Hello,

We watch over tank farms and container yards for their owners. We need a battery-powered multirotor camera drone that goes up from a van, looks straight down on a roof or fence line, and sends live pictures back. We would build about 30 a year.

With its propellers on it must fit a bay 1.25 m across and 500 mm high. Take-off mass must stay under 5.5 kg, with pack and payload. The payload is an instrument of up to 0.5 kg, 45 mm square and 40 mm tall, on four M3 screws in a 30.5 mm square, fed with 12 V. We want 10 minutes of hover with it on board. Our packs are 22.2 V, 8 Ah, 168 x 65 mm, 1.2 kg, with XT90 plugs. Our image computer is a 100 x 80 mm board, 12 V, 15 W.

People work below. If one motor stops, the aircraft must still come down under control. Plugging in a pack must never start a propeller.

Crews land on concrete at up to 1 m/s, fully loaded, and on rough grass, so the camera must stand at least 150 mm off the ground. Summers reach 35 °C, and showers will catch it.

Our technicians must be able to change a damaged motor or arm with hand keys and no soldering.

Parts and labour should stay under 4,500 euros an aircraft without the pack. We can't pay for large tooling at this number.

Our workshop and its suppliers cover welding, plastic moulding, CNC turning and milling, composite lay-up, 3D printing in resin and nylon, sheet cutting and bending, casting, circuit boards and the usual catalogue goods.

Regards,
Equipment manager, site-watch service

---

**What the loads say**

I start from the heaviest flight. I allow 3.38 kg for the aircraft, 1.2 kg for the pack and 0.5 kg for the payload: 5.08 kg, or 49.8 N.

The other case is the landing. At 1 m/s there are 2.5 J to take up. If legs, skids and rubber give about 9.5 mm together, the peak is 2 x 2.5 / 0.0095 = 530 N, or 265 N a skid. Everything on board then feels 530 / 5.08 = 104 m/s².

**Staying up on five motors**

A flat four-rotor machine fits the bay: with 15 inch propellers its axes could stand 434 mm from the centre. But when one motor stops, it can't hold itself level and keep its heading. A flat six fits too, but needs six arms, with twice the tubes, pods and clamps, and the cost aim speaks against that. I choose three arms, 120 degrees apart, each with one rotor above and one below, turning opposite ways. The lower rotors work in the upper ones' wash, so I pay in hover power.

The axes stand 375 mm from the centre. The tips sweep 2 x (375 + 190.5) = 1,131 mm, and the nose rotor's tips pass 23 mm in front of the camera box.

Three discs have 0.342 m². Ideal hover power is 49.8^1.5 / √(2 x 1.225 x 0.342) = 384 W. I assume that half the electrical power ends up there, so 768 W; the electronics and the payload's supply take about 40 W more. Using 80% of the pack's 178 Wh gives 10.6 minutes.

Hover takes about 100 W at each shaft, or 0.20 N m at 4,800 rpm. A 4008 outrunner of 400 rpm/V is rated at 0.35 N m, with 0.45 N m at peak, and drives the propeller directly. If its partner stops, a rotor must lift twice as much: 0.41 N m at about 6,850 rpm, against 0.45 N m and 7,000 rpm. The other two pairs cancel the twist by running at about 0.3 and 0.1 N m. In cool air that should just do to land, with 2% of speed to spare on an estimate, but not to fly home. Motors come balanced, with their bearings; the propeller adapters bolt on. Each turns clockwise seen from its nut, so a left-hand thread tightens under the propeller's drag.

**Arms, clamps and plates**

The arms are bought carbon tubes, 28 mm with a 1 mm wall. In a landing, 0.4 kg of motors and pod pulls down with 42 N at the tip. On the nose arm the 0.25 kg camera box adds 26 N, centred 62 mm outside the outer clamp. At that clamp's edge this makes 42 x 305 + 26 x 62 = 14.4 N m, on 553 mm³: 26 MPa, and perhaps three times that at the small hole for the lock screw. Strength doesn't set this tube; stiffness and room for the wires do. Six phase leads and their plugs go through it.

Two clamps, 40 mm apart, hold each tube between two flat plates. With the tube's own weight the nose arm's outer clamp takes about 450 N. Suppose that a strip of plate twice as wide as the clamp, 16 x 2 mm, carries this between bolts 40 mm apart: 450 x (40/4 - 28/8) = 2.9 N m, or 274 MPa. That is a rough sum, but it leaves 6061 at about 275 MPa no margin, and 7075-T6 at about 500 plenty.

Carbon laminate is the obvious rival. It would save about 140 g over both plates and the battery tray. But it costs more to buy and cut, and takes neither a tapped hole nor a clinch nut well. The mass limit has room, so the cost aim decides for laser-cut 7075.

The clamps are milled 6061. The lower halves are tapped, so the bolts stand up like studs while the arms are laid in. A screw from below stands in a hole in each tube; it sets the arm's angle and locks it.

**Two motors back to back**

Each motor sits on a 2 mm aluminium seat. Standoffs clinched into the lower seat keep the two 6 mm apart. The shells' screws beside the motors pass through metal sleeves, so seats and standoffs are clamped metal on metal and creep in the nylon can't loosen them. The four screws that draw the shells onto the tube do press on nylon, so they need a regular check.

The pod shells, electronics box, hood and camera box are powder-printed PA12. Moulds for shapes this large can't be repaid at 30 a year, and printing gives posts, combs and hollow walls in one piece.

**Legs that take the landing**

Upright legs would hardly bend, but would put the skids only 95 mm apart. I splay one carbon leg a side by 30 degrees, for a track of 374 mm. If the skids slide, 265 N acts 112 mm from the socket's mouth: 29.7 N m on the 18 x 1 tube, 138 MPa. The 13 mm skid sees about 115 MPa beside its tee.

Under the socket's flange the lever is 135 mm, so 36 N m acts on a barrel of 25 over 18 mm: 32 MPa. On rough grass one skid will often touch first, and if it takes it all, that makes 64 MPa. Printed nylon breaks at about 45, so the sockets are milled from 6061, good for about 275. The pair weighs about 0.07 kg more than in nylon. The leg bears in 48 mm of bore, two gussets lead the moment to the inner screws, and a milled collar does the pinching. The skid caps are the one piece that we have moulded, in a small two-part rubber mould.

The tray hangs on four turned posts, 57 mm under the lower plate. The payload stands on top, near the centre of thrust, with 54 mm up to the clamp bolts' heads. The pack lies underneath, against a rubber pad and in two straps, where it can be changed without touching the payload. The camera gets its own box, clamped under the nose arm, since the pack would block its view from the middle.

**Six controllers in one box**

Even lying flat a controller is 9 mm thick, and doesn't fit between motors whose seats are 6 mm apart. All six stand on edge in the box. That costs long phase leads and a 50 mm fan. I expect 45 W of heat; 9 m³/h of air carries 3 W/K and the walls 0.7 W/K, so the air warms by 12 K.

The pack's leads end in lugs on a power board. From there XT30 plugs feed the controllers, and keyed MR30 plugs go on to the motors. The board makes 5 V and 12 V behind separate fuses, so a short in the payload leaves the flight controller alive. The motor line has no fuse, because one that blew would drop the aircraft.

The flight controller sits on soft dampers on the lid. The satellite receiver and its compass stand on the hood, more than 60 mm above the pack's terminals. The screws beside it are steel, so the compass must be calibrated in place. At each power-up the outputs stay blocked until a lit button in the hood is held.

**Putting it together**

Clamp saddles, side panels and tray posts go on the lower plate. The finished arms are laid in and the upper plate closes the frame. Legs and tray follow from below. Then come the box, controllers, power board, computer, lid and hood, then the camera box. Propellers go on last.

**Against the brief**

- Size: met, 1,131 mm across and 421 mm high, over the receiver's fingers.
- Take-off mass: not shown yet. The estimate is 5.08 of 5.5 kg, under a tenth to spare; to be weighed, with the new motors and the final landing gear.
- Payload: met for mass, screws, width (45 mm on a 56 mm tray), height (40 of 54 mm) and 12 V. The power board has a socket for it, good for 0.8 A. The lead from there runs down beside the camera's cable and ends on the tray, ready for the instrument's plug.
- Hover: 10.6 minutes by estimate, a thin margin; to be tested. At 35 °C the rotors take 768 x √(308/288) = 794 W, and ten minutes allow them 0.8 x 178 x 6 - 40 = 814 W. That lifts 5.08 x (814/794)^(2/3) = 5.16 kg, so the new motors and any stronger landing gear may add only about 0.08 kg together.
- One motor stopped: 0.41 of 0.45 N m on paper, but not met at 35 °C, where thinner air asks for 6,850 x √(308/288) = 7,080 rpm and the motor ends at 7,000. We need motors with more torque and speed, chosen against the weight they add, the hover time they cost and the current that the XT90 plug can carry; to be tested, first at low height.
- Landing at 1 m/s: on concrete not shown yet. If both skids touch together, the strip of plate has 274 of about 500 MPa and the socket's barrel 32 of 275. But the 9.5 mm of give is assumed, the carbon tubes' 138 and 115 MPa must be set against their maker's figures, and the tees, screws and lower plate at the sockets have to be worked out; then it is to be drop-tested. On rough grass not met yet: if one skid takes it all, the socket's barrel has 64 of 275 MPa, but the leg tube sees 2 x 138 = 276 MPa, and the legs, skids, tees, screws and lower plate still have to be worked out for that. Which of them breaks first in a harder landing isn't known.
- Camera height: met, 193 mm.
- Pictures, computer and pack: the camera looks straight down and a 5.8 GHz transmitter sends its pictures; the range is to be tested. The box has room and 12 V for the 100 x 80 mm computer, but I assumed its screw holes 86 x 58 mm apart; please confirm them. The 168 mm pack fits the 188 mm tray, and the plug is an XT90.
- No start at plug-in: met by the held button. Only pulling the plug isolates everything.
- Showers and 35 °C: to be tested. The box sheds rain but isn't sealed, and the motors are open. Its air would reach about 47 °C.
- Repair: met with hand tools and plugs, as long as spare motors are stocked with their MR30 plugs already on. But these plugs lie under the computer and power board, so changing a motor or an arm means opening the box and lifting both out. I accept that to keep the wires inside the arms.
- Cost: not costed, so the 4,500 euros are still open; parts and labour have to be added up before release. Three arms, cut sheet, printed nylon and catalogue tubes and motors serve it; the milled leg sockets add to it.

The model that follows still shows the present motors, and landing gear that isn't worked out for one skid, nor fully for two. Both hold up its release: please don't order parts for the series, or fly above people, before the motors are changed, the landing gear is worked out and both are tested.

design.py (build123d, millimetres) builds the pieces and their assembly, and ends with product, the parts list, where each made piece names the folder of its shop programs. Its other words: bodies: what moves as one, the first standing still; joins: how the copies of a body hold; joints: a tree, each at 0 in the pose drawn; holds_by: the pair that keeps a setting, or hand, or load; cables: drawn only; order: each copy with the way it comes from, and how far; show: about six seconds of the product at work; slack: loose by nature, but captive; in_place: wound, tied or threaded where it sits; carries: the load of its use; yearly: how many are made in a year; spec: the ratings, loads, sizes and flows of such a product; drives: what moves each axis; tools: tool points with their payload; balances: it walks, flies, swims or balances. Part 1 of 3:

FILE: design.py
"""Three-arm coaxial multirotor (Y6): six rotors, avionics box, camera box and two T skids. The nose arm points to -y."""

import math
from functools import cache

from build123d import *


# ---- Layout
REACH = 375  # centre to rotor axis
ARM_Z = 269  # floor to the arms' axes
ARMS = {"nose": 270, "left": 150, "right": 30}
BLADE_LINES = {"nose upper": 120, "nose lower": 115, "left upper": 111, "left lower": 8, "right upper": 49, "right lower": 44}
ARM_D, ARM_START, ARM_LENGTH, TUBE_WALL = 28, 18.5, 312, 1
PIN_HOLE, PIN_FROM_END = 3.2, 27.5  # a cross hole clocks and holds the pod's end of an arm tube

# ---- Screws
M3, M3_CLEAR, M3_CORE, M3_HEAD_ROOM = 3, 3.4, 2.5, 6.5
NUT_TRAP, NUT_H, LOCK_NUT_H = 5.7, 2.4, 4
INSERT_D, INSERT_L, INSERT_HOLE, BOSS_D = 4, 5, 7, 8  # heat-set inserts
FLANGED_D, FLANGED_T = 6.5, 0.8  # flange of a flanged insert
CLINCH_HOLE, CLINCH_SHANK, CLINCH_D, CLINCH_H = 4.2, 0.9, 6.3, 1.5  # self-clinching M3 nuts and standoffs, of hardened stainless steel to bite in 7075
BROACH_D, BROACH_KNURL, BROACH_SHANK = 5.6, 4.3, 1.5  # M3 broaching nuts for laminate
LIMITER_D, LIMITER_BORE = 4.5, 3.3  # metal sleeves that take a screw's preload through nylon
DRILL_POINT = 118

# ---- Centre frame
PLATE_T, PLATE_GAP, PLATE_CORNER = 2, 30, 4
LOWER_Z = ARM_Z - PLATE_GAP / 2 - PLATE_T  # underside of the lower plate
UPPER_Z = ARM_Z + PLATE_GAP / 2  # underside of the upper plate
BOX_Z = UPPER_Z + PLATE_T
TONGUE = [(84, 25.5), (117, 24), (124, 15)]  # the plates' edge: along an arm, half width
PLATE_EAR_D = 11
CLAMP_STATIONS, CLAMP_W, CLAMP_T, CLAMP_BOLT, CLAMP_SPLIT, CLAMP_CORNER, CLAMP_LEAD = (26, 66), 48, 8, 20, 0.5, 1.5, 0.5
SADDLE_THREAD = 6
LOCK_STATION = 76  # a screw from below stands in a hole of the tube, and clocks and locks it; with it out and the clamps slack, the arm slides out
TIE_STATION, TIE_SIDE, SPACER_D = 111, 19, 6
THUMB_D, THUMB_H, THUMB_NECK_D, THUMB_NECK_H, THUMB_STUD = 9, 11, 6, 2.5, 8
STUD_RELIEF = (2.2, 1.6)  # diameter and width behind an M3 stud
PANEL_L, PANEL_T, PANEL_OUT, PANEL_SHIFT, PANEL_BOSS, PANEL_BOSS_IN = 71, 2.5, 63, 23.5, 16, 4.5
PANEL_FRAME, PANEL_GROOVE = (56, 17, 4), 1
GROMMETS = {"tiny": (12, 8, 16, 2), "small": (16, 12, 20, 2), "middle": (20, 15, 25, 2), "large": (30, 24, 37, 2.2)}  # hole, bore, flange, lip
LEAD_LOWER, LEAD_UPPER, CAMERA_WAY = (11, 48), (0, 48), (27, -45)  # cable ways through the plates
LOWER_WINDOW_D = 26

# ---- Motor pod: x runs outward from the rotor axis. Rows: x, half width, half height, fullness
POD_ROWS = [(-62, 15.5, 15.5, 2), (-50, 19.5, 18.5, 2), (-38, 25.5, 21, 1.9), (-26, 31, 23, 1.8), (-13, 34, 24, 1.62), (0, 35.5, 24, 1.55), (12, 34.5, 22.5, 1.55),
            (22, 31, 19.5, 1.55), (30, 25.5, 15.5, 1.6), (36, 19, 10.5, 1.7), (40, 12.5, 6.5, 1.9), (42.5, 7, 3.5, 2), (43.5, 2, 1, 2)]
POD_ROOM = [(-26, 26, 19, 1.8), (-13, 31.5, 21.5, 1.62), (0, 33, 21.5, 1.55), (12, 32, 20, 1.55), (22, 28.5, 17, 1.55), (30, 22.5, 12.5, 1.6), (36, 15, 7, 1.7), (39.5, 7, 3, 2)]
POD_WELL_D, POD_WALL, POD_SPLIT, POD_WAY_D = 50, 2, 0.4, 24
SLEEVE_D, SLEEVE_END, SLEEVE_ROOT = 34, -88, -30
SCOOP_R, SCOOP_AT = 14, (-44, 23)
POD_SCREWS = [(x, y) for x in (-23, 23) for y in (-18.5, 18.5)]
SLEEVE_SCREWS = [(x, y) for x in (-77, -57) for y in (-18.5, 18.5)]
POD_SCREW_Z, POD_BOSS_D, SLEEVE_SCREW_Z, SLEEVE_BOSS_D, SLEEVE_BOSS_H = 7.5, 13, 5.7, 9.5, 7.2
SLEEVE_HEAD_D, SLEEVE_HEAD_T, SLEEVE_HEAD_ROOM = 6.9, 0.7, 7.4  # the flange under a sleeve screw's head
SEAT_D, SEAT_T, SEAT_EAR_D, SEAT_HOLE, SEAT_GAP, SEAT_VENT_D, SEAT_ROOT = 42, 2, 12, 10, 6, 8, 3  # the ears give a clinched standoff its edge distance
MOTOR_Z = SEAT_GAP / 2 + SEAT_T

# ---- Motor, a 4008 outrunner, bought complete and balanced, with its propeller adapter: z runs from its mounting face toward the propeller
BASE_D, BASE_T, BASE_BOLT_CIRCLE = 38, 4.5, 25  # four M3 on 25, the mount of 40-class motors
BASE_SHOULDER_D, BASE_TUBE_D, BASE_H, BASE_BORE = 16, 12.96, 20, 7.5
BASE_VENT, VENT_RADIUS, LEAD_NOTCH_W, LEAD_NOTCH_R = (14, 6), 13.5, 9, 15
BEARING_BORE, BEARING_D, BEARING_W, BEARING_SEAT = 4, 9, 4, 8.99  # 684
CORE_D, CORE_BORE, CORE_YOKE_D, CORE_Z, CORE_H, SLOTS, TOOTH_W, TOOTH_TIP = 40, 13, 25, 9.5, 8, 24, 1.5, (1, 4)
COIL_W, COIL_FROM, COIL_TO, COIL_HEAD = 3.2, 13, 18.4, 2
LEAD_Z, LEAD_PITCH = 2.3, 2.6
AIR_GAP, MAGNET_T, POLES = 0.4, 1.5, 22
BELL_D, RING_BORE, RING_Z, RING_H = 46, 43.86, 8.5, 10.5
RING_GROOVES, RING_GROOVE_W, RING_GROOVE_DEPTH = (2.6, 4.6, 6.6, 8.6), 0.6, 0.25
CAP_Z = RING_Z + RING_H
CAP_RIM, CAP_H, CAP_TOP_D, CAP_VENTS, CAP_VENT, CAP_VENT_RADIUS = 2.5, 7, 22, 5, (14, 6.5), 15.5
SPIGOT_D, SPIGOT_H, CAP_RECESS_D, CAP_RECESS, CAP_BORE = 43.82, 1.4, 41, 1.5, 3.98
SHAFT_D, SHAFT_L, SHAFT_TAIL, SHIM_D, SHIM_T, END_PLAY = 4, 30.5, 2.3, 5.5, 0.5, 0.05
CLIP_GROOVE_D, CLIP_GROOVE_W, CLIP_D, CLIP_T = 3.2, 0.7, 7, 0.6  # DIN 6799
ADAPTER_Z = CAP_Z + CAP_H
ADAPTER_D, ADAPTER_T, STUD_D, STUD_L, STUD_THREAD = 19, 6, 6, 19, 10
ADAPTER_BOLT_CIRCLE, ADAPTER_SCREW, ADAPTER_CLEAR, ADAPTER_HEAD_D, ADAPTER_HEAD_H = 12.4, 2.5, 2.7, 4.8, 2.7
PILOT_D, PILOT_DEPTH, PILOT_DRILL, PILOT_DRILL_DEPTH = 4.03, 3, 3.8, 3.6
WASHER_D, WASHER_TOP_D, WASHER_T, WASHER_RIM, WASHER_BORE = 17, 13, 2.5, 1, 6.2
SPINNER_D, SPINNER_H, SPINNER_TIP_R, SPINNER_FOOT_D, SPINNER_FOOT_H = 13, 20, 3.5, 14, 1.5
SPINNER_THREAD, SPINNER_CORE, SPINNER_DRILL, TOMMY_D, TOMMY_Z = 10.2, 5, 12, 3, 15.5
BREAK = 0.3

# ---- Propeller, 15 x 5.5 inch. Rows: radius, chord, blade angle, thickness, height of the chord's middle
HUB_D, HUB_H, HUB_BORE = 20, 8, 6.05
BLADE_ROWS = [(4, 17, 4, 7, 3.5), (14, 20, 13, 6.4, 3.7), (27, 27, 23, 4.4, 5.2), (50, 31, 19, 3.1, 5.2), (80, 29, 15, 2.6, 4.8),
              (115, 24, 11, 2.1, 4.2), (150, 18, 8.5, 1.6, 3.8), (176, 12.5, 7, 1.2, 3.5), (187, 9, 7, 1, 3.5), (190.5, 5, 7, 0.7, 3.5)]

# ---- Landing gear
TRACK, LEG_Y, LEG_ANGLE, LEG_D, LEG_L, LEG_START = 374, 6, 30, 18, 264, 7
SKID_D, SKID_L, FOOT_D, FOOT_L, FOOT_MOUTH_D, FOOT_CONE, FOOT_END, FOOT_ROUND, FOOT_GRIP = 13, 228, 20, 24, 15, 15, 5, 4, 0.6
SKID_Z = FOOT_D / 2
LEG_ROOT = TRACK / 2 - (LOWER_Z - SKID_Z) * math.tan(math.radians(LEG_ANGLE))
LEG_SPAN = (LOWER_Z - SKID_Z) / math.cos(math.radians(LEG_ANGLE))
SOCKET_FLANGE, SOCKET_FLANGE_T = [(-21, 26), (-10, 26), (12, 21), (16, 14)], 8  # thick enough to keep the screws' tips off the arm tubes
SOCKET_SCREWS = [(x, s * y) for x, y in ((-16, 21), (7.5, 16.5)) for s in (-1, 1)]  # driven from below
SOCKET_D, SOCKET_NOSE_D, SLIT, SLIT_START = 25, 23, 1.5, 5
GUSSET, GUSSET_TIP, GUSSET_TAPER = [(5, 9), (-4, 21), (-11.5, 19.5), (-13.5, 15), (-4, 5)], (9, 9, -28), 0.15  # its foot on the flange, and where it runs into the barrel
COLLAR_START, COLLAR_L, COLLAR_D, COLLAR_LUG, COLLAR_LUG_W, COLLAR_SCREW_X, COLLAR_SCREW_PITCH, COLLAR_ROOT, COLLAR_CORNER = 32, 23, 26.5, 20.5, 12, 16.5, 12, 5.5, 1.5
TEE_H, TEE_TOP, TEE_BOTTOM, TEE_KNEE, TEE_T, TEE_BELLY, TEE_CHAMFER = 29, 27, 43, 6, 23, 18.5, 2.5
TEE_SCREWS, TEE_SCREW_Y, TEE_WINDOW = [(-13, 11.5), (13, 11.5)], 7.5, (5, 6)

POST_L, POST_D, POST_WAIST_D, POST_HEAD, POST_FOOT, POST_STATION, POST_SIDE = 57, 6, 4.5, 8, 11, 80, 18
TAP_DEPTH, TAP_DRILL_DEPTH = 5.5, 6.5
TRAY_Z = LOWER_Z - POST_L - PLATE_T
TRAY = [(26, -88), (28, -54), (28, 41), (66, 51), (65, 62), (28, 70), (24, 100)]
STRAP_W, STRAP_T, STRAP_Y = 20, 1.5, -64
TRAY_CORNER, TRAY_SLOT, TRAY_SLOTS = 2, (22, 5), [(20, STRAP_Y), (12, 82)]
STRAP_FOLDS, STRAP_PITCH = 4, 1.8
PAD_W, PAD_T, PAD_ENDS, PAD_CORNER = 46, 3, (-74, 92), 1.5  # thicker than the screw heads beside it
PAYLOAD_Y, PAYLOAD_PITCH = -16, 30.5  # the spare payload stands on the tray, near the centre of thrust, on the usual 30.5 square of M3 screws
PAYLOAD_SCREWS = [(s * PAYLOAD_PITCH / 2, PAYLOAD_Y + t * PAYLOAD_PITCH / 2) for s in (-1, 1) for t in (-1, 1)]
STRAP_LOOP = [(0, 5), (-13, 4.4), (-19.3, 1.6), (-22, -3), (-29, -15), (-26, -35), (-15, -52), (3, -62), (19, -69), (35, -62), (41, -49), (47, -31), (40, -13),
              (29, -6.5), (22.3, -2.6), (19.3, 1.6), (13, 4.4)]
STRAP_TAIL = [(19, -69), (5, -67), (-12, -61), (-27, -51), (-35, -39)]
PLUG_SIZE, PLUG_MOUTH, PLUG_TILT, PLUG_TWIST = (21, 10.4, 21), (11, 26, 223), 40, 25  # XT90

# ---- Avionics box
BOX_PLAN = [(77, -83), (77, -14), (59, -2), (59, 76)]
BOX_H, WALL, BOX_CORNER = 73, 2, 3
LID_Z = BOX_Z + BOX_H
LID_PLAN = [(36, -92), (44, -85), (79, -85), (79, -12), (72, 20), (61, 26), (61, 66), (64, 79)]
LID_SCREWS = [(s * x, y) for x, y in ((73, -79), (73, -18), (55, 72)) for s in (-1, 1)]
LID_WINDOW, LID_WINDOW_Y = (58, 20), 31
FRONT_POSTS = [(-32.5, -87), (32.5, -87)]
LID_POST_D, PILLAR_D, PILLAR_H, PILLAR_THREAD, PILLAR_DRILL, SIDE_STUD = 5, 8, 24, 7.5, 8.5, 6
PILLAR_TOMMY_DEPTH = 5.5  # a bar in this hole tightens the nut
BLISTER, BLISTER_X, BLISTER_Z, SEAM_RIB = (14, 10, 12), 20, 37, (3, 1.5)
LEFT_SOCKET, RIGHT_SOCKET, SMA_D, SMA_HOLE = (-46, 37), (-70, 55), 6.35, 6.5  # y, height; SMA, 1/4-36
VENT_W, FLOOR_VENTS, FLOOR_VENT_FRONT = 5, [(51, 36), (58.5, 48)], -79  # air inlets where the floor overhangs the frame: x, length
ESC_SIZE, ESC_XS, ESC_Y, ESC_Z = (9, 54, 26), (-13, 13, -28, -43, 28, 43), 41, 7
ESC_LEAD_Y, ESC_FIN = 66, (1, 2, 4)  # where its supply and throttle leads leave; depth, width and pitch of its fins' grooves
PHASE_PLUG, PHASE_PLUG_IN, PHASE_PITCH, PHASE_GRIP = (5.2, 16, 13), 5, 3.5, 0.05  # MR30, keyed
COMB_YS, COMB_T, COMB_H, PLAY = (20, 64), 6, 14, 0.3  # the slots are deeper than the room under the board, so no controller can leave
BATTERY_LEAD_D, BATTERY_LEAD_X = 4.8, 3  # 10 AWG
ANCHOR_H, ANCHOR_Z, CABLE_TIE_BUNDLE = 9, 8, 13  # a tie round this lug takes the pull of the pack's leads
CABLE_TIE_W, CABLE_TIE_T, CABLE_TIE_HEAD_L, CABLE_TIE_HEAD_W, CABLE_TIE_HEAD_H = 3.6, 1.2, 6.4, 6.2, 4.6
ANCHOR_Y, CABLE_TIE_Y = LEAD_UPPER[1] + BATTERY_LEAD_D / 2, LEAD_UPPER[1] + math.sqrt((CABLE_TIE_BUNDLE - BATTERY_LEAD_D) ** 2 / 4 - BATTERY_LEAD_X**2)
BOARD_SIZE, BOARD_T, BOARD_Y, BOARD_Z, BOARD_CORNER, BOARD_HOLE, BOARD_POST_D = (112, 56), 1.6, 32, 39, 3, 3.2, 7.4
BOARD_SCREWS = [(0, -8), *[(x, y) for x in (-52, 52) for y in (-22, 23)]]
BOARD_NOTCH = (19, 15.5)  # the pack's leads rise through it
TERMINALS, TERMINAL_SIZE, TERMINAL_PIN, TERMINAL_HOLE, M5, M5_CLEAR = [(-11, 5), (11, 5)], (10, 6), 4.435, 1.85, 5, 5.3  # plus, minus; solder-in screw terminals
TERMINAL_PINS = [(i * TERMINAL_PIN, j * TERMINAL_PIN) for i in (-1, 0, 1) for j in (-1, 0, 1) if i or j]
LUG_D, LUG_T, LUG_REACH, LUG_ANGLE, LUG_BARREL = 10, 1.2, 12.5, 61, (6.4, 13)
ESC_SOCKETS, XT30_PITCH, XH_PITCH = [(math.copysign(16.5 + 12.5 * (abs(x) // 15), x), 17) for x in ESC_XS], 5, 2.5
BOARD_PLUGS = {"power": (-49, -8), "computer": (49, -13), "video": (49, -5.5), "payload": (49, 2), "fan": (49, 9.5)}
COMPUTER_SIZE, COMPUTER_Y, COMPUTER_Z = (100, 80), -39, 38
COMPUTER_SCREWS = [(x, y) for x in (-43, 43) for y in (-29, 29)]
RADIO_SIZE, RADIO_AT = (11, 46, 24), (68.5, -49)

# ---- Fan on the rear wall: it draws air from the floor's slots over the computer and between the speed controllers, and blows it out downward
FAN_S, FAN_T, FAN_P, FAN_HOLE, FAN_BORE, FAN_HUB, FAN_BLADES, FAN_ARMS, FAN_ARM, FAN_Z = 50, 10, 40, 4.3, 47.2, 25, 7, 3, 2, 33
FAN_SCREWS = [(s * FAN_P / 2, t * FAN_P / 2) for s in (-1, 1) for t in (-1, 1)]
FAN_LEAD_D, FAN_LEAD_X, FAN_LEAD_SLOT = 1.2, 29.5, (6, 9)
COWL_SIZE, COWL_R, COWL_SLOT, COWL_SLOTS, COWL_POST_D, EAVE = (70, 58, 30), 6, 7, 7, 9, 4

# ---- Hood, deck and satellite receiver
HOOD_PLAN, HOOD_H, HOOD_NOSE_R, HOOD_EDGE_R, HOOD_FLANGE = [(37, -71), (37, 45), (17, 72)], 37, 34, 3, 5
HOOD_Z = LID_Z + PLATE_T
HOOD_SCREWS = [(s * 41.5, y) for y in (-73, 44) for s in (-1, 1)]
CRADLE_Y, CRADLE_D, CRADLE_T, CRADLE_Z, CRADLE_FLARE, CRADLE_BOLT_CIRCLE, CRADLE_HOLE = 48, 75, 3, 43, (29, 7.5), 74, 14
FINGER, GNSS_D, GNSS_H, GNSS_CHAMFER = (6, 15, 13.5), 59, 12, (5.5, 12)
DECK_SIZE, DECK_Y, DECK_GAP, DECK_CORNER = (62, 78), -20, 8, 6
DAMPERS, DAMPER_HOLE = [(x, y) for x in (-24, 24) for y in (-32, 32)], 6
DECK_Z = HOOD_Z + DECK_GAP
PILOT_SIZE, PILOT_X, RECEIVER_SIZE, RECEIVER_X = (44, 50, 15), -8, (14, 36, 9), 23
PORT_SIZE, PORT_PITCH, PORT_ROWS = (5.6, 3, 3.6), 6.4, (4, 10.5)  # two rows of keyed sockets in the flight controller's rear face

# ---- Camera box under the nose arm
CASE_SIZE, CASE_Y, CASE_Z, CASE_LID_T, CASE_EAR_H, CASE_CORNER = (80, 59, 47), -131.5, 193, 3, 7, 1.5
CASE_SCREWS = [(x, y) for x in (-43, 43) for y in (-25, 25)]
CASE_VENT, CASE_VENT_D = (-26, 44), 4.5
HANGER_W, HANGER_T, HANGER_FLARE, HANGER_SCREW, HANGER_CAP_H, HANGER_SCREW_Z = 56, 16, 11, 21, 21, 5
HANGER_Y = (HANGER_T - CASE_SIZE[1]) / 2
CAMERA_SIZE, CAMERA_Z, LENS_D, CASE_CABLE_Z = 46, 22, 16, 36
CAMERA_SCREWS = [(x, y) for x in (-18, 18) for y in (-18, 18)]

# ---- Arming switch in the hood's rear face
SWITCH_Z, SWITCH_HOLE = 15, 12.2
BUTTON_BARREL = 12  # barrel thread, major diameter
BUTTON_HEAD = 14  # head diameter
BUTTON_HEAD_H = 1.5  # head height
BUTTON_BUTTON = 9  # button diameter
BUTTON_RAISE = 0.3  # how far the button stands above the head
BUTTON_TRAVEL = 1.5  # button travel
BUTTON_THREAD_L = 12  # threaded length behind the panel's front
BUTTON_DEPTH = 18  # depth behind the panel's front, without the tabs
BUTTON_TABS = [[-2.5, 0], [2.5, 0], [0, -2.5], [0, 2.5]]  # tabs' places, x and y: two for the contact, two for the lamp
BUTTON_TAB_L = 5  # tab length
BUTTON_NUT = 14  # nut across flats
BUTTON_PANEL = 2  # panel thickness for which the nut is drawn

UP = (Align.CENTER, Align.CENTER, Align.MIN)
DOWN = (Align.CENTER, Align.CENTER, Align.MAX)


# ======== Helpers
def on_arm(angle, along, side=0):
    """The place in plan that lies so far along an arm and so far to its left."""
    c, s = math.cos(math.radians(angle)), math.sin(math.radians(angle))
    return (along * c - side * s, along * s + side * c)


def at_height(points, z):
    return [(x, y, z) for x, y in points]


def both_sides(half):
    """A closed outline from its +x half."""
    return [*half, *[(-x, y) for x, y in reversed(half)]]


def outline(corners, radius, grow=0):
    with BuildSketch() as sketch:
        Polygon(*corners, align=None)
        if grow:
            offset(amount=grow, kind=Kind.INTERSECTION)
        fillet(sketch.vertices(), radius)
    return sketch.sketch


def rounded_rectangle(length, width, radius):
    with BuildSketch() as sketch:
        RectangleRounded(length, width, radius)
    return sketch.sketch


def half_section(points):
    """The section of a turned piece, from (radius, z)."""
    with BuildSketch(Plane.XZ) as sketch:
        Polygon(*points, align=None)
    return sketch.sketch


def blind_hole(d, depth, core, drill_depth):
    """A tapped or reamed hole from z = 0 downward, with the drilled hole under it."""
    point = core / 2 / math.tan(math.radians(DRILL_POINT / 2))
    with BuildPart() as hole:
        revolve(half_section([(0, 0), (0, -drill_depth - point), (core / 2, -drill_depth), (core / 2, -depth), (d / 2, -depth), (d / 2, 0)]), Axis.Z)
    return hole.part


def tube(d, bore, length):
    with BuildPart() as piece:
        Cylinder(d / 2, length, align=UP)
        Hole(bore / 2)
    return piece.part


CLAMP_BOLTS = [on_arm(a, along, s * CLAMP_BOLT) for a in ARMS.values() for along in CLAMP_STATIONS for s in (-1, 1)]
PILLARS = [on_arm(ARMS["left"], CLAMP_STATIONS[1], CLAMP_BOLT), on_arm(ARMS["right"], CLAMP_STATIONS[1], -CLAMP_BOLT)]
CLAMP_NUTS = [p for p in CLAMP_BOLTS if p not in PILLARS]
TIES = [on_arm(ARMS["left"], TIE_STATION, -TIE_SIDE), on_arm(ARMS["right"], TIE_STATION, TIE_SIDE)]
ARM_LOCKS = [on_arm(a, LOCK_STATION) for a in ARMS.values()]
TRAY_POSTS = [on_arm(ARMS[arm], POST_STATION, s * POST_SIDE) for arm, s in (("nose", -1), ("nose", 1), ("left", -1), ("right", 1))]
PANELS = [(ARMS["nose"] - 60, PANEL_SHIFT), (ARMS["nose"] + 60, -PANEL_SHIFT)]
PANEL_SCREWS = [on_arm(a, PANEL_OUT - PANEL_BOSS_IN, shift + s * PANEL_BOSS) for a, shift in PANELS for s in (-1, 1)]
LEG_SCREWS = [(s * (LEG_ROOT + x), LEG_Y + y) for s in (-1, 1) for x, y in SOCKET_SCREWS]
CRADLE_SCREWS = [on_arm(a, CRADLE_BOLT_CIRCLE / 2) for a in (90, 210, 330)]
MOTOR_SCREWS = [on_arm(a, BASE_BOLT_CIRCLE / 2) for a in (45, 135, 225, 315)]
ADAPTER_SCREWS = [on_arm(a, ADAPTER_BOLT_CIRCLE / 2) for a in (0, 120, 240)]
LEG_AXIS = Rot(0, 180 - LEG_ANGLE, 0)  # in a socket: z runs down the leg, x toward the aircraft's middle


# ======== Centre frame
def plate_outline():
    return outline([on_arm(a, along, side) for a in sorted(ARMS.values()) for along, side in [*[(x, -y) for x, y in TONGUE], *TONGUE[::-1]]], PLATE_CORNER)


def make_lower_plate():
    with BuildPart() as plate:
        extrude(plate_outline(), PLATE_T)
        with Locations(*CLAMP_BOLTS, *TIES, *TRAY_POSTS, *PANEL_SCREWS):
            Hole(M3_CLEAR / 2)
        with Locations(*LEG_SCREWS):
            Hole(CLINCH_HOLE / 2)
        with Locations(*ARM_LOCKS):
            Hole(M3 / 2)
        Hole(LOWER_WINDOW_D / 2)
        with Locations(LEAD_LOWER):
            Hole(GROMMETS["middle"][0] / 2)
        with Locations(CAMERA_WAY):
            Hole(GROMMETS["small"][0] / 2)
    return plate.part


def make_upper_plate():
    with BuildPart() as plate:
        with BuildSketch() as face:
            add(plate_outline())
            SlotCenterPoint((0, FRONT_POSTS[0][1]), FRONT_POSTS[1], PLATE_EAR_D)
            fillet([v for v in face.vertices() if PLATE_EAR_D / 2 - 0.01 < abs(v.Y - FRONT_POSTS[0][1]) < PLATE_EAR_D / 2 + 0.01 and abs(v.X) < FRONT_POSTS[1][0] - 1], 1.5)
        extrude(amount=PLATE_T)
        with Locations(*CLAMP_BOLTS, *TIES, *PANEL_SCREWS, *FRONT_POSTS):
            Hole(M3_CLEAR / 2)
        for place, size in (((0, 0), "large"), (LEAD_UPPER, "middle"), (CAMERA_WAY, "small")):
            with Locations(place):
                Hole(GROMMETS[size][0] / 2)
    return plate.part


def clamp_outline():
    """Half an arm clamp, seen along the tube, whose axis is the origin."""
    with BuildSketch() as sketch:
        with Locations((0, CLAMP_SPLIT / 2)):
            Rectangle(CLAMP_W, (PLATE_GAP - CLAMP_SPLIT) / 2, align=(Align.CENTER, Align.MIN))
        fillet(sketch.vertices(), CLAMP_CORNER)
        Circle(ARM_D / 2, mode=Mode.SUBTRACT)
        fillet(sketch.vertices().sort_by_distance((0, 0, 0))[:2], CLAMP_LEAD)
    return sketch.sketch


def make_clamp_cap():
    with BuildPart() as clamp:
        extrude(clamp_outline(), CLAMP_T / 2, both=True)
        with Locations(Plane.ZX), Locations((0, -CLAMP_BOLT), (0, CLAMP_BOLT)):
            Hole(M3_CLEAR / 2)
    return clamp.part


def make_clamp_saddle():
    with BuildPart() as clamp:
        extrude(clamp_outline(), CLAMP_T / 2, both=True)
        with Locations(Plane.ZX), Locations((0, -CLAMP_BOLT), (0, CLAMP_BOLT)):
            Hole(M3 / 2)  # tapped, so that the bolts stand as studs while the arms are laid in
            Hole(M3_CLEAR / 2, PLATE_GAP / 2 - SADDLE_THREAD)
    return clamp.part


def make_side_panel():
    with BuildPart() as panel:
        Box(PANEL_T, PANEL_L, PLATE_GAP, align=(Align.MAX, Align.CENTER, Align.MIN))
        fillet(panel.edges().filter_by(Axis.Z), 1)
        bosses = [(-PANEL_BOSS_IN, s * PANEL_BOSS) for s in (-1, 1)]
        with Locations(*bosses):
            Cylinder(BOSS_D / 2, PLATE_GAP, align=UP)
            Hole(INSERT_D / 2)
        with BuildSketch(Plane.YZ):
            with Locations((0, PLATE_GAP / 2)):
                RectangleRounded(*PANEL_FRAME)
                RectangleRounded(PANEL_FRAME[0] - 2 * PANEL_GROOVE, PANEL_FRAME[1] - 2 * PANEL_GROOVE, PANEL_FRAME[2] - PANEL_GROOVE, mode=Mode.SUBTRACT)
        extrude(amount=-0.5, mode=Mode.SUBTRACT)
    return panel.part


def stud_section(length):
    """An M3 stud under z = 0, from its tip to its relief."""
    neck = STUD_RELIEF[0] / 2
    return [(0, -length), (M3 / 2 - 0.4, -length), (M3 / 2, 0.4 - length), (M3 / 2, -STUD_RELIEF[1]), (neck, -STUD_RELIEF[1]), (neck, 0)]


def make_thumb_screw():
    with BuildPart() as screw:
        r, neck = THUMB_D / 2, THUMB_NECK_D / 2
        revolve(half_section([*stud_section(THUMB_STUD), (neck, 0), (neck, THUMB_NECK_H), (r - BREAK, THUMB_NECK_H), (r, THUMB_NECK_H + BREAK), (r, THUMB_H), (0, THUMB_H)]), Axis.Z)
    return screw.part


def make_arm_tube():
    with BuildPart() as arm:
        add(tube(ARM_D, ARM_D - 2 * TUBE_WALL, ARM_LENGTH))
        with Locations(Plane.YZ), Locations((0, ARM_LENGTH - PIN_FROM_END)):
            Hole(PIN_HOLE / 2)
        with Locations(Plane.YZ), Locations((0, LOCK_STATION - ARM_START)):  # underneath, for the lock screw
            Cylinder(PIN_HOLE / 2, ARM_D, align=UP, mode=Mode.SUBTRACT)
    return arm.part


def make_nose_arm_tube():
    with BuildPart() as arm:
        add(make_arm_tube())
        with Locations(Plane.YZ), Locations((0, -CASE_Y - HANGER_Y - ARM_START)):  # underneath, for the camera hanger's peg
            Cylinder(PIN_HOLE / 2, ARM_D, align=UP, mode=Mode.SUBTRACT)
    return arm.part


# ======== Motor pods
def lofted(rows):
    """A smooth body along x through superellipses."""
    with BuildPart() as body:
        for x, w, h, n in rows:
            with BuildSketch(Plane.YZ.offset(x)):
                with BuildLine():
                    turns = [math.radians(a) for a in range(-90, 270, 15)]
                    radii = [(abs(math.cos(t)) ** n + abs(math.sin(t)) ** n) ** (-1 / n) for t in turns]
                    Spline(*[(w * r * math.cos(t), h * r * math.sin(t)) for t, r in zip(turns, radii)], periodic=True)
                make_face()
        loft()
    return body.part


def seat_outline(grow=0):
    with BuildSketch() as sketch:
        Circle(SEAT_D / 2 + grow)
        for corner in POD_SCREWS[:2]:
            SlotCenterPoint((0, 0), corner, SEAT_EAR_D + 2 * grow)
        fillet([v for v in sketch.vertices() if abs(math.hypot(v.X, v.Y) - SEAT_D / 2 - grow) < 0.01 and abs(v.Y) > 1], SEAT_ROOT)
    return sketch.sketch


@cache
def pod_half():
    """What the two halves of a pod share; it lies above the arm's axis."""
    tube_end = ARM_START + ARM_LENGTH - REACH
    with BuildPart() as room:
        add(lofted(POD_ROOM))
        with Locations((0, 0, MOTOR_Z)):
            Cylinder(POD_WELL_D / 2 + POD_WALL, ARM_D, align=UP, mode=Mode.SUBTRACT)
        with Locations(*at_height(POD_SCREWS, MOTOR_Z)):  # bosses, on which the seat's ears lie
            Cylinder(POD_BOSS_D / 2, ARM_D, align=UP, mode=Mode.SUBTRACT)
    with BuildPart() as pod:
        add(lofted(POD_ROWS))
        for s in (-1, 1):  # scoops that let a key reach the sleeve's screws
            with BuildSketch(Plane.XY):
                with Locations((SCOOP_AT[0], s * SCOOP_AT[1])):
                    SlotCenterPoint((-SCOOP_R, 0), (0, 0), 2 * SCOOP_R)
                split(bisect_by=Plane.XZ.offset(-s * SCOOP_AT[1]))
            revolve(axis=Axis((0, s * SCOOP_AT[1], 0), (1, 0, 0)), mode=Mode.SUBTRACT)
        with BuildSketch(Plane.YZ.offset(SLEEVE_END)):
            Circle(SLEEVE_D / 2)
        extrude(amount=SLEEVE_ROOT - SLEEVE_END)
        chamfer(pod.faces().sort_by(Axis.X)[0].edges(), 0.6)
        with Locations(*SLEEVE_SCREWS):
            Cylinder(SLEEVE_BOSS_D / 2, SLEEVE_BOSS_H, align=UP)
        split(bisect_by=Plane.XY.offset(POD_SPLIT / 2))  # the gap lets the sleeve's screws, at 0.2 N m, draw the sleeve onto the tube
        add(room.part, mode=Mode.SUBTRACT)
        Hole(POD_WELL_D / 2)
        extrude(seat_outline(PLAY), MOTOR_Z, mode=Mode.SUBTRACT)
        with BuildSketch(Plane.YZ.offset(tube_end)):
            Circle(ARM_D / 2)
        extrude(amount=SLEEVE_END - tube_end, mode=Mode.SUBTRACT)
        with BuildSketch(Plane.YZ):
            Circle(POD_WAY_D / 2)
        extrude(amount=SLEEVE_END, mode=Mode.SUBTRACT)
        with Locations((tube_end - PIN_FROM_END, 0, POD_WAY_D / 2)):  # peg for the tube's cross hole
            Cylinder((PIN_HOLE - PLAY) / 2, POD_WALL + 1, align=UP)
        with Locations(*at_height(POD_SCREWS, ARM_D)):
            CounterBoreHole(LIMITER_D / 2, M3_HEAD_ROOM / 2, ARM_D - POD_SCREW_Z, ARM_D)
        with Locations(*at_height(SLEEVE_SCREWS, ARM_D)):
            CounterBoreHole(M3_CLEAR / 2, SLEEVE_HEAD_ROOM / 2, ARM_D - SLEEVE_SCREW_Z, ARM_D)
    return pod.part


def make_upper_pod_shell():
    with BuildPart() as shell:
        add(pod_half())
    return shell.part


def make_lower_pod_shell():
    with BuildPart() as shell:
        add(pod_half())
        with Locations(*SLEEVE_SCREWS):
            Hole(INSERT_D / 2)
    return shell.part


def motor_seat(ear_hole):
    with BuildPart() as seat:
        extrude(seat_outline(), SEAT_T)
        Hole(SEAT_HOLE / 2)
        with Locations(*MOTOR_SCREWS):
            Hole(M3_CLEAR / 2)
        with Locations(*POD_SCREWS):
            Hole(ear_hole / 2)
        with PolarLocations(VENT_RADIUS, 4):
            Hole(SEAT_VENT_D / 2)
    return seat.part


def make_upper_motor_seat():
    return motor_seat(M3_CLEAR)


def make_lower_motor_seat():
    """Four standoffs are clinched into its ears; the screws of both shells clamp sleeve, seat and standoff, metal on metal."""
    return motor_seat(CLINCH_HOLE)


# ======== Motors
def make_motor_base():
    with BuildPart() as base:
        seat, r, neck = BEARING_SEAT / 2, BASE_D / 2, BASE_TUBE_D / 2
        revolve(half_section([(seat + BREAK, 0), (r - BREAK, 0), (r, BREAK), (r, BASE_T - BREAK), (r - BREAK, BASE_T), (BASE_SHOULDER_D / 2, BASE_T), (BASE_SHOULDER_D / 2, CORE_Z),
                              (neck, CORE_Z), (neck, BASE_H - BREAK), (neck - BREAK, BASE_H), (seat + BREAK, BASE_H), (seat, BASE_H - BREAK), (seat, BASE_H - BEARING_W),
                              (BASE_BORE / 2, BASE_H - BEARING_W), (BASE_BORE / 2, BEARING_W), (seat, BEARING_W), (seat, BREAK)]), Axis.Z)
        with BuildSketch():
            with PolarLocations(VENT_RADIUS, 3, -90, 270):
                SlotOverall(*BASE_VENT, rotation=90)
            SlotCenterPoint((-r, 0), (-LEAD_NOTCH_R, 0), LEAD_NOTCH_W)
        extrude(amount=BASE_T, mode=Mode.SUBTRACT)
        with Locations(*MOTOR_SCREWS):
            Hole(M3 / 2)
    return base.part


@cache
def make_stator_core():
    with BuildPart() as core:
        with BuildSketch(Plane.XY.offset(CORE_Z)):
            Circle(CORE_YOKE_D / 2)
            with PolarLocations(CORE_D / 2, SLOTS):
                Rectangle(CORE_D / 4, TOOTH_W, align=(Align.MAX, Align.CENTER))
                Rectangle(*TOOTH_TIP, align=(Align.MAX, Align.CENTER))
            Circle(CORE_D / 2 - 0.01, mode=Mode.INTERSECT)
            Circle(CORE_BORE / 2, mode=Mode.SUBTRACT)
            with PolarLocations((CORE_YOKE_D + CORE_BORE) / 4 + 0.3, 8):
                Circle(1.5, mode=Mode.SUBTRACT)
        extrude(amount=CORE_H)
    return core.part


def make_stator_winding():
    with BuildPart() as coil:
        with BuildSketch(Plane.YZ.offset(COIL_FROM)):
            with Locations((0, CORE_Z + CORE_H / 2)):
                SlotOverall(CORE_H + 2 * COIL_HEAD, COIL_W, rotation=90)
                Rectangle(TOOTH_W, CORE_H, mode=Mode.SUBTRACT)
        extrude(amount=COIL_TO - COIL_FROM)
    with BuildPart() as winding:
        with PolarLocations(0, SLOTS):
            add(coil.part)
        with Locations((0, 0, CORE_Z - COIL_HEAD - 0.6)):  # the ring of links between the coils
            add(tube(2 * COIL_FROM + 7, 2 * COIL_FROM + 3, 1.2))
        with Locations((-LEAD_NOTCH_R - 1, 0, LEAD_Z - 1.5)):  # sleeved joint to the three leads
            Box(3, 3 * LEAD_PITCH, CORE_Z - COIL_HEAD - LEAD_Z + 1.2, align=UP)
    return winding.part


def make_magnet_ring():
    with BuildPart() as magnets:
        with BuildSketch(Plane.XY.offset(CORE_Z)):
            Circle(CORE_D / 2 + AIR_GAP + MAGNET_T)
            Circle(CORE_D / 2 + AIR_GAP, mode=Mode.SUBTRACT)
            with PolarLocations(CORE_D / 2 + AIR_GAP, POLES):
                Rectangle(1.6 * MAGNET_T, 0.9, mode=Mode.SUBTRACT)
        extrude(amount=CORE_H)
    return magnets.part


def make_flux_ring():
    with BuildPart() as ring:
        add(tube(BELL_D, RING_BORE, RING_H))
        with Locations(*[(0, 0, z - RING_GROOVE_W / 2) for z in RING_GROOVES]):
            add(tube(BELL_D + 1, BELL_D - 2 * RING_GROOVE_DEPTH, RING_GROOVE_W), mode=Mode.SUBTRACT)
    return ring.part


def make_bell_cap():
    with BuildPart() as cap:
        spigot = SPIGOT_D / 2
        revolve(half_section([(CAP_BORE / 2, CAP_RECESS), (CAP_RECESS_D / 2, CAP_RECESS), (CAP_RECESS_D / 2, -SPIGOT_H), (spigot - BREAK, -SPIGOT_H), (spigot, BREAK - SPIGOT_H), (spigot, 0),
                              (BELL_D / 2, 0), (BELL_D / 2, CAP_RIM), (CAP_TOP_D / 2, CAP_H), (CAP_BORE / 2 + BREAK, CAP_H), (CAP_BORE / 2, CAP_H - BREAK)]), Axis.Z)
        with BuildSketch():
            with PolarLocations(CAP_VENT_RADIUS, CAP_VENTS):
                SlotOverall(*CAP_VENT, rotation=90)
        extrude(amount=CAP_H, mode=Mode.SUBTRACT)
        with Locations(*ADAPTER_SCREWS):
            Hole(ADAPTER_SCREW / 2)
    return cap.part


CLIP_Z = -SHIM_T - END_PLAY  # the groove's upper flank


def make_motor_shaft():
    with BuildPart() as shaft:
        with Locations((0, 0, -SHAFT_TAIL)):
            Cylinder(SHAFT_D / 2, SHAFT_L, align=UP)
        chamfer(shaft.edges().filter_by(GeomType.CIRCLE), BREAK)
        with Locations((0, 0, CLIP_Z - CLIP_GROOVE_W)):
            add(tube(SHAFT_D + 1, CLIP_GROOVE_D, CLIP_GROOVE_W), mode=Mode.SUBTRACT)
    return shaft.part


def make_propeller_adapter():
    with BuildPart() as adapter:
        r, stud, top = ADAPTER_D / 2, STUD_D / 2, ADAPTER_T + STUD_L
        revolve(half_section([(0, 0), (r - BREAK, 0), (r, BREAK), (r, ADAPTER_T - BREAK), (r - BREAK, ADAPTER_T), (stud, ADAPTER_T), (stud, top - 0.7), (stud - 0.7, top), (0, top)]), Axis.Z)
        with Locations(Rot(180, 0, 0)):
            add(blind_hole(PILOT_D, PILOT_DEPTH, PILOT_DRILL, PILOT_DRILL_DEPTH), mode=Mode.SUBTRACT)
        with Locations(*at_height(ADAPTER_SCREWS, ADAPTER_T)):
            CounterBoreHole(ADAPTER_CLEAR / 2, ADAPTER_HEAD_D / 2, ADAPTER_HEAD_H)
    return adapter.part


def make_propeller_washer():
    with BuildPart() as washer:
        revolve(half_section([(WASHER_BORE / 2, 0), (WASHER_D / 2, 0), (WASHER_D / 2, WASHER_RIM), (WASHER_TOP_D / 2, WASHER_T), (WASHER_BORE / 2, WASHER_T)]), Axis.Z)
    return washer.part


def spinner_ogive():
    """The radius of the nut's flank, and where it runs into the round tip."""
    rise, step = SPINNER_H - SPINNER_TIP_R - SPINNER_FOOT_H, SPINNER_D / 2 - SPINNER_TIP_R
    radius = SPINNER_TIP_R + (rise**2 + step**2) / (2 * step)
    slope = math.asin(rise / (radius - SPINNER_TIP_R))
    return radius, (SPINNER_TIP_R * math.cos(slope), SPINNER_H - SPINNER_TIP_R + SPINNER_TIP_R * math.sin(slope))


def make_spinner_nut():
    radius, knee = spinner_ogive()
    with BuildPart() as nut:
        with BuildSketch(Plane.XZ):
            with BuildLine():
                Polyline((0, SPINNER_H), (0, 0), (SPINNER_FOOT_D / 2, 0), (SPINNER_FOOT_D / 2, SPINNER_FOOT_H), (SPINNER_D / 2, SPINNER_FOOT_H))
                RadiusArc((SPINNER_D / 2, SPINNER_FOOT_H), knee, -radius)
                RadiusArc(knee, (0, SPINNER_H), -SPINNER_TIP_R)
            make_face()
        revolve(axis=Axis.Z)
        with Locations(Rot(180, 0, 0)):
            add(blind_hole(STUD_D, SPINNER_THREAD, SPINNER_CORE, SPINNER_DRILL), mode=Mode.SUBTRACT)
        with Locations(Plane.YZ), Locations((0, TOMMY_Z)):
            Hole(TOMMY_D / 2)
    return nut.part


def propeller(hand):
    """hand 1 turns anticlockwise seen from above, -1 clockwise; both push air down."""
    stations = (1, 0.75, 0.5, 0.28, 0.12, 0.03)
    with BuildPart() as blade:
        for radius, chord, angle, thick, height in BLADE_ROWS:
            c, s = math.cos(math.radians(angle)), math.sin(math.radians(angle))
            half = [max(thick * 1.3 * math.sqrt(u) * (1 - u), 0.2) for u in stations]
            foil = [*zip(stations, half), (0, 0), *[(u, -h) for u, h in zip(stations[::-1], half[::-1])]]
            foil = [((0.5 - u) * chord, h + 0.14 * chord * u * (1 - u)) for u, h in foil]
            points = [(hand * (a * c - b * s), height + a * s + b * c) for a, b in foil]
            with BuildSketch(Plane.YZ.offset(radius)):
                with BuildLine():
                    Spline(*points)
                    Line(points[-1], points[0])
                make_face()
        loft()
    with BuildPart() as prop:
        Cylinder(HUB_D / 2, HUB_H, align=UP)
        with PolarLocations(0, 2):
            add(blade.part)
        Hole(HUB_BORE / 2)
    return prop.part


def make_upper_propeller():
    return propeller(-1)


def make_lower_propeller():
    return propeller(1)


# ======== Landing gear and tray
def make_leg_socket():
    """The leg bears in the whole bore, up into the flange, and two gussets lead its moment to the inner screws. Milled; a ball cutter leaves the inner corners round."""
    with BuildPart() as socket:
        with Locations(LEG_AXIS):
            with Locations((0, 0, -SOCKET_D / 2)):
                Cylinder(SOCKET_D / 2, COLLAR_START + SOCKET_D / 2, align=UP)
            Cylinder(SOCKET_NOSE_D / 2, COLLAR_START + COLLAR_L, align=UP)
        chamfer(socket.faces().sort_by(Axis.Z)[0].edges(), BREAK)
        for s in (-1, 1):
            with BuildSketch(Plane.XY.offset(-SOCKET_FLANGE_T)):
                Polygon(*[(x, s * y) for x, y in GUSSET][::s], align=None)
            with BuildSketch(Plane.XY.offset(GUSSET_TIP[2])):
                Polygon(*[(GUSSET_TIP[0] + GUSSET_TAPER * (x - GUSSET[1][0]), s * (GUSSET_TIP[1] + GUSSET_TAPER * (y - GUSSET[1][1]))) for x, y in GUSSET][::s], align=None)
            loft(ruled=True)
        split(bisect_by=Plane.XY.offset(-1), keep=Keep.BOTTOM)
        extrude(outline([*[(x, -y) for x, y in SOCKET_FLANGE], *SOCKET_FLANGE[::-1]], 3), -SOCKET_FLANGE_T)
        with Locations(LEG_AXIS):
            with Locations((0, 0, LEG_START)):
                Cylinder(LEG_D / 2, LEG_L, align=UP, mode=Mode.SUBTRACT)  # reamed to a push fit
            with Locations((0, 0, COLLAR_START + SLIT_START)):  # slits let the collar squeeze the nose on the leg; its root stays a whole ring
                Box(SOCKET_D, SLIT, COLLAR_L, align=UP, mode=Mode.SUBTRACT)
        with Locations(*SOCKET_SCREWS):
            Cylinder(M3_CLEAR / 2, SOCKET_FLANGE_T, align=DOWN, mode=Mode.SUBTRACT)
        with Locations(*at_height(SOCKET_SCREWS, -SOCKET_FLANGE_T)):
            Cylinder(M3_HEAD_ROOM / 2, COLLAR_START, align=DOWN, mode=Mode.SUBTRACT)
        x, y = on_arm(ARMS["right"], CLAMP_STATIONS[0], -CLAMP_BOLT)
        with Locations((x - LEG_ROOT, y - LEG_Y), (x - LEG_ROOT, LEG_Y - y)):  # room for a clamp bolt's head
            Cylinder(M3_HEAD_ROOM / 2, COLLAR_START, align=DOWN, mode=Mode.SUBTRACT)
    return socket.part


def collar_outline():
    with BuildSketch() as sketch:
        Circle(COLLAR_D / 2)
        Rectangle(COLLAR_LUG, COLLAR_LUG_W, align=(Align.MIN, Align.CENTER))
        fillet([v for v in sketch.vertices() if 0 < v.X < COLLAR_LUG - 1], COLLAR_ROOT)
        fillet(sketch.vertices().group_by(Axis.X)[-1], COLLAR_CORNER)
    return sketch.sketch


COLLAR_SCREWS = [(COLLAR_SCREW_X, (COLLAR_L + s * COLLAR_SCREW_PITCH) / 2) for s in (-1, 1)]


def make_leg_collar():
    with BuildPart() as collar:
        extrude(collar_outline(), COLLAR_L)
        Hole(SOCKET_NOSE_D / 2)
        chamfer([e for e in collar.edges().filter_by(GeomType.CIRCLE) if abs(e.radius - SOCKET_NOSE_D / 2) < 0.01], BREAK)
        Box(COLLAR_LUG, SLIT, COLLAR_L, align=(Align.MIN, Align.CENTER, Align.MIN), mode=Mode.SUBTRACT)
        with Locations(Plane.XZ), Locations(*COLLAR_SCREWS):
            Hole(M3 / 2)
            Cylinder(M3_CLEAR / 2, COLLAR_LUG_W, align=UP, mode=Mode.SUBTRACT)
            with Locations((0, 0, COLLAR_LUG_W / 2 - 1)):
                Cylinder(3, COLLAR_LUG_W, align=UP, mode=Mode.SUBTRACT)
    return collar.part


def make_skid_tee():
    """x runs along the skid, z up the leg, -y outward."""
    with BuildPart() as tee:
        with BuildSketch(Plane.YZ):
            Circle(TEE_BELLY / 2)
            Polygon(*both_sides([(TEE_BELLY / 2, 0), (TEE_T / 2, TEE_H / 2), (TEE_T / 2, TEE_H)]), align=None)
        extrude(amount=TEE_BOTTOM / 2, both=True)
        with BuildPart(mode=Mode.INTERSECT) as flanks:
            with BuildSketch(Plane.XZ):
                Polygon(*both_sides([(TEE_BOTTOM / 2 - 1, -TEE_BELLY), (TEE_BOTTOM / 2 - 0.1, TEE_KNEE), (TEE_TOP / 2, TEE_H + 1)]), align=None)
            extrude(amount=TEE_T / 2 + 0.5, both=True)
            chamfer([e for e in flanks.edges() if e.center().Z > TEE_KNEE + 1 and abs(e.center().X) > 1 and abs(e.center().Y) > 1], TEE_CHAMFER + 1)
        with Locations(Plane.YZ):
            Hole(SKID_D / 2)
        with Locations((0, 0, LEG_SPAN - LEG_START - LEG_L)):
            Cylinder(LEG_D / 2, TEE_H, align=UP, mode=Mode.SUBTRACT)
        Box(TEE_BOTTOM, SLIT, TEE_H, align=UP, mode=Mode.SUBTRACT)
        with Locations((0, 0, -TEE_BELLY / 2 + 1.5)):  # drain
            Box(TEE_WINDOW[0], TEE_T, TEE_WINDOW[1], mode=Mode.SUBTRACT)
        with Locations(Plane.XZ), Locations(*TEE_SCREWS):
            Hole(M3_CLEAR / 2)
            with Locations((0, 0, TEE_SCREW_Y)):
                Cylinder(M3_HEAD_ROOM / 2, TEE_T, align=UP, mode=Mode.SUBTRACT)
        with BuildSketch(Plane.XZ.offset(-TEE_SCREW_Y)):
            with Locations(*TEE_SCREWS):
                RegularPolygon(NUT_TRAP / 2, 6, major_radius=False, rotation=90)
        extrude(amount=-TEE_T, mode=Mode.SUBTRACT)
    return tee.part


def make_skid_cap():
    with BuildPart() as cap:
        bore = (SKID_D - FOOT_GRIP) / 2
        revolve(half_section([(0, FOOT_END), (0, 0), (FOOT_D / 2, 0), (FOOT_D / 2, FOOT_L - FOOT_CONE), (FOOT_MOUTH_D / 2, FOOT_L), (bore, FOOT_L), (bore, FOOT_END)]), Axis.Z)
        fillet(cap.faces().sort_by(Axis.Z)[0].edges(), FOOT_ROUND)
    return cap.part


def tapped_ends(length, depth=TAP_DEPTH, drill_depth=TAP_DRILL_DEPTH):
    """The two blind M3 holes of a post that stands on z = 0."""
    return [place * blind_hole(M3, depth, M3_CORE, drill_depth) for place in (Pos(0, 0, length), Rot(180, 0, 0))]


def make_tray_post():
    with BuildPart() as post:
        r, waist = POST_D / 2, POST_WAIST_D / 2
        revolve(half_section([(0, 0), (r - BREAK, 0), (r, BREAK), (r, POST_FOOT), (waist, POST_FOOT + 2), (waist, POST_L - POST_HEAD - 2), (r, POST_L - POST_HEAD),
                              (r, POST_L - BREAK), (r - BREAK, POST_L), (0, POST_L)]), Axis.Z)
        add(tapped_ends(POST_L), mode=Mode.SUBTRACT)
    return post.part


def make_battery_tray():
    with BuildPart() as tray:
        extrude(outline(both_sides(TRAY), TRAY_CORNER), PLATE_T)
        with Locations(*TRAY_POSTS, *PAYLOAD_SCREWS):
            Hole(M3_CLEAR / 2)
        with BuildSketch():
            with Locations(*both_sides(TRAY_SLOTS)):
                RectangleRounded(*TRAY_SLOT, 1, rotation=90)
        extrude(amount=PLATE_T, mode=Mode.SUBTRACT)
    return tray.part

def make_tray_pad():
    """The pack's seat: it grips the pack, and keeps it off the heads of the tray's and the payload's screws."""
    with BuildPart() as pad:
        with BuildSketch() as face:
            with Locations((0, sum(PAD_ENDS) / 2)):
                Rectangle(PAD_W, PAD_ENDS[1] - PAD_ENDS[0])
            for x, y in both_sides(TRAY_SLOTS):  # notches for the straps
                with Locations((x + math.copysign((PAD_W - TRAY_SLOT[1]) / 2, x), y)):
                    Rectangle(PAD_W, TRAY_SLOT[0] + 2, mode=Mode.SUBTRACT)
            fillet(face.vertices(), PAD_CORNER)
            with Locations(*PAYLOAD_SCREWS):
                Circle(BOSS_D / 2, mode=Mode.SUBTRACT)
        extrude(amount=PAD_T)
    return pad.part


def make_rear_strap():
    """Drawn tight round the tray and its pad; the spare length is folded flat underneath, and held by its hooks."""
    width, height = 2 * TRAY_SLOTS[1][0] - TRAY_SLOT[1], PLATE_T + PAD_T
    folds = [-height / 2 - STRAP_T / 2 - k * STRAP_PITCH for k in range(1, STRAP_FOLDS + 1)]
    with BuildPart() as strap:
        with BuildSketch(Plane.XZ):
            RectangleRounded(width + 2 * STRAP_T, height + 2 * STRAP_T, STRAP_T)
            Rectangle(width, height, mode=Mode.SUBTRACT)
            for k, z in enumerate(folds):
                with Locations((0, z)):
                    Rectangle(PAD_W, STRAP_T)
                with Locations(((-1) ** k * ((PAD_W if k else width) - STRAP_T) / 2, z + STRAP_PITCH / 2)):
                    Rectangle(STRAP_T, STRAP_PITCH)
        extrude(amount=STRAP_W / 2, both=True)
    return strap.part


def make_battery_strap():
    with BuildPart() as strap:
        for points, closed in ((STRAP_LOOP, True), (STRAP_TAIL, False)):
            path = Edge.make_spline([Vector(p) for p in points], periodic=closed)
            steps = [k / 40 for k in range(40 if closed else 41)]
            sides = [[path @ u + (path % u).rotate(Axis.Z, 90) * s * STRAP_T / 2 for u in steps] for s in (-1, 1)]
            with BuildSketch(Plane.XZ):
                if closed:
                    for side, mode in zip(sides, (Mode.ADD, Mode.SUBTRACT)):
                        with BuildLine():
                            Spline(*side, periodic=True)
                        make_face(mode=mode)
                else:
                    with BuildLine():
                        for a, b in zip(*[(side[0], side[-1]) for side in sides]):
                            Line(a, b)
                        for side in sides:
                            Spline(*side)
                    make_face()
            extrude(amount=STRAP_W / 2 - (0 if closed else 0.1), both=True)
    return strap.part


# ======== Avionics box
def make_avionics_box():
    plan = both_sides(BOX_PLAN)
    front, flank, rear = BOX_PLAN[0][1], BOX_PLAN[0][0], BOX_PLAN[-1][1]
    blisters = [(s * BLISTER_X, front) for s in (-1, 1)]
    computer_posts = [(x, COMPUTER_Y + y) for x, y in COMPUTER_SCREWS]
    board_posts = [(x, BOARD_Y + y) for x, y in BOARD_SCREWS]
    with BuildPart() as box:
        extrude(outline(plan, BOX_CORNER), BOX_H)
        with Locations((0, front)):
            Box(SEAM_RIB[0], 2 * SEAM_RIB[1], BOX_H, align=UP)
        with BuildSketch(Plane.XY.offset(BLISTER_Z)):  # two hollow blisters on the front wall
            with Locations(*blisters):
                RectangleRounded(BLISTER[0], 2 * BLISTER[1], 4)
        extrude(amount=BLISTER[2] / 2, both=True)
        with BuildSketch(Plane.XY.offset(WALL)):
            add(outline(plan, BOX_CORNER - 1, -WALL))
        extrude(amount=BOX_H, mode=Mode.SUBTRACT)
        with Locations(*at_height(blisters, BLISTER_Z)):
            Box(BLISTER[0] - 2 * WALL - 1, 2 * (BLISTER[1] - WALL), BLISTER[2] - 2 * WALL, mode=Mode.SUBTRACT)
        with Locations(Plane.XZ.offset(-rear)), Locations((0, FAN_Z)):
            with Locations(*FAN_SCREWS):
                Cylinder(BOSS_D / 2, INSERT_HOLE + 0.5, align=UP)
                Cylinder(INSERT_D / 2, INSERT_L + 1, align=UP, mode=Mode.SUBTRACT)
            with Locations((0, COWL_SIZE[1] / 2 + PLAY + WALL / 2)):  # an eave sheds rain onto the cowl
                Box(COWL_SIZE[0], WALL, EAVE, align=DOWN)
        for y in COMB_YS:  # combs hold the speed controllers on edge, with air between them
            with BuildSketch(Plane.XZ.offset(-y)):
                Rectangle(2 * BOX_PLAN[-1][0] - WALL, COMB_H, align=(Align.CENTER, Align.MIN))
                with Locations(*[(x, ESC_Z) for x in ESC_XS]):
                    Rectangle(ESC_SIZE[0] + PLAY, COMB_H, align=(Align.CENTER, Align.MIN), mode=Mode.SUBTRACT)
            extrude(amount=COMB_T / 2, both=True)
        with Locations((0, ANCHOR_Y, ANCHOR_Z)):
            Box(CABLE_TIE_BUNDLE - 1, COMB_YS[1] - ANCHOR_Y, ANCHOR_H, align=(Align.CENTER, Align.MIN, Align.CENTER))
        with Locations((0, CABLE_TIE_Y, ANCHOR_Z - (CABLE_TIE_W + 1) / 2)):
            add(tube(CABLE_TIE_BUNDLE + 2 * (CABLE_TIE_T + 1), CABLE_TIE_BUNDLE, CABLE_TIE_W + 1), mode=Mode.SUBTRACT)
        for posts, d, height in ((LID_SCREWS, BOSS_D - 0.6, BOX_H), (computer_posts, BOSS_D, COMPUTER_Z), (board_posts, BOARD_POST_D, BOARD_Z)):
            with Locations(*posts):
                Cylinder(d / 2, height, align=UP)
            with Locations(*at_height(posts, height)):
                Cylinder(INSERT_D / 2, INSERT_HOLE + 1, align=DOWN, mode=Mode.SUBTRACT)
        with BuildSketch():
            with Locations(*PANEL_SCREWS):
                Circle(M3_CLEAR / 2)
            with Locations(*CLAMP_NUTS):
                Circle(BOSS_D / 2)
            for place, size in (((0, 0), "large"), (LEAD_UPPER, "middle"), (CAMERA_WAY, "small")):
                with Locations(place):
                    Circle(GROMMETS[size][2] / 2 + PLAY)
            for x, length in FLOOR_VENTS:
                with Locations(*[(s * x, FLOOR_VENT_FRONT + length / 2) for s in (-1, 1)]):
                    SlotOverall(length, VENT_W, rotation=90)
        extrude(amount=WALL, mode=Mode.SUBTRACT)
        with BuildSketch(Plane.XZ.offset(-rear)):
            with Locations((0, FAN_Z)):
                Circle(FAN_BORE / 2)
            with Locations((FAN_LEAD_X, FAN_Z)):
                RectangleRounded(*FAN_LEAD_SLOT, 1)
        extrude(amount=WALL, mode=Mode.SUBTRACT)
        for s, place in ((-1, LEFT_SOCKET), (1, RIGHT_SOCKET)):
            with Locations(Plane.YZ.offset(s * flank)), Locations(place):
                Hole(SMA_HOLE / 2, WALL)
    return box.part


def make_fan_cowl():
    """z = 0 is the box's wall, z runs rearward and y up. Its slots face the ground and are too narrow for a finger."""
    width, height, depth = COWL_SIZE
    with BuildPart() as cowl:
        with Locations((0, 0, PLAY)):
            Box(width, height, depth - PLAY, align=UP)
        fillet(cowl.edges().filter_by(Axis.X).group_by(Axis.Z)[-1].sort_by(Axis.Y)[-1], COWL_R)
        offset(amount=-WALL, openings=cowl.faces().sort_by(Axis.Z)[0])
        with Locations(*at_height(FAN_SCREWS, FAN_T)):  # posts that hold the fan against the wall
            Cylinder(COWL_POST_D / 2, depth - FAN_T - 1, align=UP)
        with Locations(*at_height(FAN_SCREWS, depth)):
            CounterBoreHole(M3_CLEAR / 2, M3_HEAD_ROOM / 2, depth - FAN_T - WALL)
        with BuildSketch(Plane.XZ.offset(height / 2)):
            with Locations((0, (FAN_T + depth - WALL) / 2)), GridLocations(COWL_SLOT + WALL, 0, COWL_SLOTS, 1):
                RectangleRounded(COWL_SLOT, depth - FAN_T - WALL - 0.5, 1)
        extrude(amount=-WALL, mode=Mode.SUBTRACT)
    return cowl.part


LID_HOLES = [*LID_SCREWS, *FRONT_POSTS, *PILLARS]
DECK_POSTS = [(x, DECK_Y + y) for x, y in DAMPERS]


def make_box_lid():
    with BuildPart() as lid:
        extrude(outline(both_sides(LID_PLAN), PLATE_CORNER), PLATE_T)
        with Locations(*LID_HOLES):
            Hole(M3_CLEAR / 2)
        with Locations(*HOOD_SCREWS):
            Hole(CLINCH_HOLE / 2)
        with Locations(*DECK_POSTS):
            Hole(DAMPER_HOLE / 2)
        with BuildSketch():
            with Locations((0, LID_WINDOW_Y)):
                RectangleRounded(*LID_WINDOW, PLATE_CORNER)
        extrude(amount=PLATE_T, mode=Mode.SUBTRACT)
    return lid.part
